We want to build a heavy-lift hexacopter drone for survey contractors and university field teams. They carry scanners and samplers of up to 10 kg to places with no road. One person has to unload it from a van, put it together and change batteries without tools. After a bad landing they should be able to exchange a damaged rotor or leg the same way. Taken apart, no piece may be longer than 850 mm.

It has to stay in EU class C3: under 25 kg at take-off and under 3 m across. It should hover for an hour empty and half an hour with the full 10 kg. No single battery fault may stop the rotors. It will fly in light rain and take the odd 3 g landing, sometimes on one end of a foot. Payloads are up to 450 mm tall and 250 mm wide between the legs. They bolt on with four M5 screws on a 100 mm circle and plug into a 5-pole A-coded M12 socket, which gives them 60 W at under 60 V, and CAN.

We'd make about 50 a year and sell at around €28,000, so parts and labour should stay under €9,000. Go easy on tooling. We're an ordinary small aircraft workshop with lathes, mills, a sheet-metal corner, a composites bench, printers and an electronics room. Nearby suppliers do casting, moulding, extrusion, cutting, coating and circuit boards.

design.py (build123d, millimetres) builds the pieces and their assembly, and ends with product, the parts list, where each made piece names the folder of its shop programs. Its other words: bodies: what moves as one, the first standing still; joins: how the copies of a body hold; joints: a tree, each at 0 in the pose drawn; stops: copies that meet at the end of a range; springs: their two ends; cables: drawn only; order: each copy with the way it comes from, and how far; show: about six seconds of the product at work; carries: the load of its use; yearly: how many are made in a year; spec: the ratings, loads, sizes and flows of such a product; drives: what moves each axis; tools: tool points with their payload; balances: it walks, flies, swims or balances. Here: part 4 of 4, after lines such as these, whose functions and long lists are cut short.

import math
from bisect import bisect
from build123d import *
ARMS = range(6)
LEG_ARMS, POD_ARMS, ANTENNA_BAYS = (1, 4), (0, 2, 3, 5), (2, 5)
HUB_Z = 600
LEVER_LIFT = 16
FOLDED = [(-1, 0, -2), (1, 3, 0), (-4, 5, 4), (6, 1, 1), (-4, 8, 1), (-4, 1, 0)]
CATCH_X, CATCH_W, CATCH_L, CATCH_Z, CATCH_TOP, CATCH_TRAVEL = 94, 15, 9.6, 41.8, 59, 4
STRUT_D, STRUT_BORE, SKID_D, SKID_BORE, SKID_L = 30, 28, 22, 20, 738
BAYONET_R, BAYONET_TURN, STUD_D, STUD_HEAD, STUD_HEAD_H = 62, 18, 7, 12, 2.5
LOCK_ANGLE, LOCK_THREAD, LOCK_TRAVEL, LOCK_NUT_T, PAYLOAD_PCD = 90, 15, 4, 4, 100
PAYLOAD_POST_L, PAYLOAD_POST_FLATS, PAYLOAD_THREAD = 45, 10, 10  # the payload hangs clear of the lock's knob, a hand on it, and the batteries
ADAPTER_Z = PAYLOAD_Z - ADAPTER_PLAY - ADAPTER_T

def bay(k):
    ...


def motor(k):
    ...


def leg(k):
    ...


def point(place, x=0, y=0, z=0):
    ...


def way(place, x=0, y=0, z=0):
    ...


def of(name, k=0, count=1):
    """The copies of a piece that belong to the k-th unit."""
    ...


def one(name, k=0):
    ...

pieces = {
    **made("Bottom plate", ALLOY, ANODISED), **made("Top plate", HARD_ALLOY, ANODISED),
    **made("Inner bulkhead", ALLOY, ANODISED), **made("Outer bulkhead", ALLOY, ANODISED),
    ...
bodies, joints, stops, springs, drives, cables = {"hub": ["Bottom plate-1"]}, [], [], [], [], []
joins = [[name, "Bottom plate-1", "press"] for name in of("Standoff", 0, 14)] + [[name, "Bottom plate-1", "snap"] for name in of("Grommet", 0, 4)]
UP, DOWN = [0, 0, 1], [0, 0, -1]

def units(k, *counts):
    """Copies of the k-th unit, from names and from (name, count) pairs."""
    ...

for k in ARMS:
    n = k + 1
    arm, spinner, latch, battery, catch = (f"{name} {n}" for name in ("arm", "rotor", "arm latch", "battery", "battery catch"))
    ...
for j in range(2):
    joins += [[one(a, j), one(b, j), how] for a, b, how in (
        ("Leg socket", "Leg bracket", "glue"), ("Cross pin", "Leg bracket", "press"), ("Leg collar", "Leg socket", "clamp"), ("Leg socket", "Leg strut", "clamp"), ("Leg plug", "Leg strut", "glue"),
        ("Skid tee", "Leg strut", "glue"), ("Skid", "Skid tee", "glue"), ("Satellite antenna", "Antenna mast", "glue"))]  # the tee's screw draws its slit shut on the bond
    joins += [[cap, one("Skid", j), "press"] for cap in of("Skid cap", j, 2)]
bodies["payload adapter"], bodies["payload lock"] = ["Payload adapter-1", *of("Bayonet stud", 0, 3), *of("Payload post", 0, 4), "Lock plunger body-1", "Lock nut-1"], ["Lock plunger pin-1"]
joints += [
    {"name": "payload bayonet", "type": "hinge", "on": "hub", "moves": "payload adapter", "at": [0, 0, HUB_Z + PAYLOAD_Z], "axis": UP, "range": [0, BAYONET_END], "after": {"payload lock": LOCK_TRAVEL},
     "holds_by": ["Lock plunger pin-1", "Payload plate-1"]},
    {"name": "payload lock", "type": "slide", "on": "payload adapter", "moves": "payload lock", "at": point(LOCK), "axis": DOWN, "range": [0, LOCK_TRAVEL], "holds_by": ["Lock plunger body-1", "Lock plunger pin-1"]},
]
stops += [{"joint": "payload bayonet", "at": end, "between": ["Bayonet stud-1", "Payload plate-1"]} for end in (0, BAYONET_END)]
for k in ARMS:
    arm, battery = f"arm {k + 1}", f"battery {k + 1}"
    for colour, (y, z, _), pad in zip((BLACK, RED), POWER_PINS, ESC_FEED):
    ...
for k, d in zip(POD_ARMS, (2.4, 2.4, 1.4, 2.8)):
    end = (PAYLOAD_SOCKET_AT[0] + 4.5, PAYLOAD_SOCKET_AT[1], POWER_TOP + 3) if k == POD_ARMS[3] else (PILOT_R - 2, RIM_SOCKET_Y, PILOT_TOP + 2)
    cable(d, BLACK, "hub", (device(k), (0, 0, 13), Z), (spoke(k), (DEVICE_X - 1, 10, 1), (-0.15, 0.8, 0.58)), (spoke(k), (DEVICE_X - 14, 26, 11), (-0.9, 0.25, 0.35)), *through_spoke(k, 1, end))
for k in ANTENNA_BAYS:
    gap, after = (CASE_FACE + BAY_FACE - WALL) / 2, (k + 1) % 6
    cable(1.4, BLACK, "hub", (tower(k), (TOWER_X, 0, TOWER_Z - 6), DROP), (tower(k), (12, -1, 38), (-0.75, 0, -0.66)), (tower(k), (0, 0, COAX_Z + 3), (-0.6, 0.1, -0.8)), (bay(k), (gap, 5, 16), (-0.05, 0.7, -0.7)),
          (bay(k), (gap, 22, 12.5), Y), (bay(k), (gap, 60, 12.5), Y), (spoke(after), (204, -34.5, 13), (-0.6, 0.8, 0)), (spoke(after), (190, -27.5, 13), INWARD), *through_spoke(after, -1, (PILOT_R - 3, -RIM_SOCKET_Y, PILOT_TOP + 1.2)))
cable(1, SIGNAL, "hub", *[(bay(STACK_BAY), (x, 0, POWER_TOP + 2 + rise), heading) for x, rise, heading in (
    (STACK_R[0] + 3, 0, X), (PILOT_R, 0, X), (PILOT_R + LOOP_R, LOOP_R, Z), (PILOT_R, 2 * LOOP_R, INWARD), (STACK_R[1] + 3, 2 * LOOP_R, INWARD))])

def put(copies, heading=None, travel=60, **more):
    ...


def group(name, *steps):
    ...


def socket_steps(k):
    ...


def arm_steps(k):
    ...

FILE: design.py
def battery_steps(k):
    n, links, rings = k + 1, of("Cell link", k, 11), of("Cell insulator", k, 12)
    return [
        group(f"cells {n}", put(one("Lower holder", k)), put(rings[::2], UP, 20), put(of("Cell", k, 12), UP, 20), put(rings[1::2], UP, 20), put(one("Upper holder", k), UP, 20), put(links[::2], DOWN, 20), put(links[1::2] + of("Cell tab", k, 2), UP, 20),
              put(one("Battery board", k), UP, 20), put(of("Battery board screw", k, 3), UP, 20)),
        group(f"catch {n}", put(one("Battery catch", k)), put(one("Catch spring", k), way(bay(k), x=1), 20)),
        group(f"lid {n}", put(one("Battery lid", k)), put(units(k, "Lamp window", "Charge key"), DOWN, 40)),
        group(f"battery {n}", put(one("Battery case", k)), put(one("Battery plug", k), DOWN), put(one("Cell pad", k), UP, 100), put(f"@cells {n}", UP, 100)),
        put(f"@battery {n}", UP, 100), put(f"@catch {n}", path=[way(bay(k), x=CATCH_TRAVEL - 0.5), [0, 0, 30]]), put(f"@lid {n}", UP, 30), put(of("Lid screw", k, 3), DOWN, 100),
    ]


def leg_steps(j, k):
    n, below, front, rear = j + 1, way(leg(k), z=-1), way(leg(k), y=-1), way(leg(k), y=1)
    return [
        group(f"leg {n}", put(one("Skid tee", j)), put(one("Skid", j), front, SKID_L), put(one("Skid cap", 2 * j), rear), put(one("Skid cap", 2 * j + 1), front),
              put(one("Leg strut", j), way(leg(k), z=1)), put(one("Tee screw", j), front), put(one("Tee nut", j), rear), put(one("Leg plug", j), way(leg(k), z=1))),
        put(f"@leg {n}", below, 130), put(one("Thumb screw", j), front, 30),
    ]


def tower_steps(j, k):
    return [group(f"tower {j + 1}", put(one("Antenna mast", j)), put(one("Satellite antenna", j), UP), put(one("Antenna cap", j), UP), put(of("Antenna cap screw", j, 2), DOWN)),
            put(f"@tower {j + 1}", way(bay(k), x=1)), put(of("Mast screw", j, 4), way(bay(k), x=1))]


DEVICES = ["Range sensor-1", "Stop button-1", "Radio antenna-1", "Payload socket-1"]
order = [put("Bottom plate-1"), put(of("Standoff", 0, 14), DOWN), put(of("Grommet", 0, 4), UP, 20), put(of("Payload hanger", 0, 4), DOWN), put(of("Hanger screw", 0, 4), UP)]
for j, (k, name) in enumerate(zip(POD_ARMS, DEVICES)):
    order += [socket_steps(k), put(f"@socket {k + 1}", UP), put(of("Bottom screw", j, 2) + of("Bottom screw", len(POD_ARMS) + j, 2), DOWN),
              group(f"spoke pod {j + 1}", put(one("Spoke pod", j)), put(name, DOWN), put(one("Panel nut", j), UP)), put(f"@spoke pod {j + 1}", DOWN), put(of("Pod screw", j, 2), DOWN)]
for j, k in enumerate(LEG_ARMS):
    order += [socket_steps(k), put(f"@socket {k + 1}", UP),
              group(f"leg root {j + 1}", put(one("Leg socket", j)), put(one("Leg collar", j), way(leg(k), z=1), 120), put(one("Leg bracket", j), way(leg(k), z=1)), put(one("Cross pin", j), way(leg(k), y=1))),
              put(f"@leg root {j + 1}", DOWN), put(of("Bracket screw", j, 2) + of("Bracket screw", len(LEG_ARMS) + j, 2), DOWN)]
order += [
    group("boards", put("Power board-1"), put(of("Battery socket", 0, 6), UP), put(of("Board damper", 0, 3), UP), put(of("Board damper screw", 0, 3), DOWN), put("Flight controller-1", UP), put(of("Board damper screw", 1, 3), UP)),
    put("@boards", UP), put(of("Power board screw", 0, 6), UP), put(of("Battery bay", 0, 4) + of("Antenna bay", 0, 2), UP), put(of("Bay screw", 0, 12), DOWN),
    put("Top plate-1", UP, 80), put(of("Top screw", 0, 24) + of("Bay screw", 0, 36)[12:] + of("Seat screw", 0, 6), UP),
    put("Belly cover-1", DOWN), put(of("Belly screw", 0, 6), DOWN), put("Funnel-1", UP, 80), put(of("Funnel screw", 0, 3), DOWN),
    group("payload plate", put("Payload plate-1"), put(of("Payload damper", 0, 4), UP, 20), put(of("Payload damper", 1, 4), DOWN, 20)),
    put("@payload plate", DOWN), put(of("Damper washer", 0, 4), DOWN), put(of("Hanger screw", 1, 4), DOWN),
    group("adapter", put("Payload adapter-1"), put(of("Bayonet stud", 0, 3), UP), put(of("Payload post", 0, 4), DOWN)),
    put("@adapter", DOWN, 30, turn={"at": [0, 0, HUB_Z], "axis": UP, "angle": BAYONET_TURN}), put("Lock nut-1", DOWN), put(["Lock plunger body-1", "Lock plunger pin-1"], DOWN),
    *[step for j, k in enumerate(ANTENNA_BAYS) for step in tower_steps(j, k)], *[step for j, k in enumerate(LEG_ARMS) for step in leg_steps(j, k)],
    *[step for k in ARMS for step in arm_steps(k)], *[step for k in ARMS for step in battery_steps(k)],
]

OPEN = {f"blade {k + 1}{'ab'[i]}": opened - 90 - FOLDED[k][1 + i] for k in ARMS for i, opened in enumerate((180, 0))}

PEAK_THRUST = 84  # newtons a rotor at 3300 rpm and 2.85 N m: twice the hover's at 25 kg

product = {
    "name": "Heavy-lift hexacopter drone", "yearly": 50,
    "pieces": pieces, "bodies": bodies, "joins": joins, "joints": joints, "stops": stops, "springs": springs, "drives": drives, "cables": cables, "order": order,
    "tools": [{"on": "Payload adapter-1", "at": [0, 0, HUB_Z + ADAPTER_Z - PAYLOAD_POST_L], "payload_kg": 10}],
    "balances": True,
    "carries": [{"on": of("Payload post", 0, 4), "newtons": 100}],
    "show": [
        {"move": {"battery catch 1": CATCH_TRAVEL, "arm latch 2": LEVER_LIFT}, "seconds": 0.2}, {"move": {"battery 1": 80, "arm 2": 90}, "seconds": 0.5},
        {"move": {"battery 1": 0, "arm 2": 0}, "seconds": 0.5}, {"move": {"battery catch 1": 0, "arm latch 2": 0}, "seconds": 0.2},
        {"move": OPEN, "seconds": 1.5}, {"light": True, "seconds": 0.3},
        {"move": {f"rotor {k + 1}": 360 for k in ARMS}, "seconds": 1}, {"move": {f"rotor {k + 1}": 2160 for k in ARMS}, "seconds": 2.5, "steady": True},
    ],
    # Watts and hours are for hover without payload; with it, 2500 W for half an hour.
    "spec": {"grams": 14900, "volts": 43.2, "watts": 1200, "run_hours": 1, "mates": [["Payload adapter-1", f"PCD {PAYLOAD_PCD}"]],
             "loads": [{"on": "Motor seat-1", "newtons": PEAK_THRUST, "way": UP, "at": point(motor(0))}]},
}
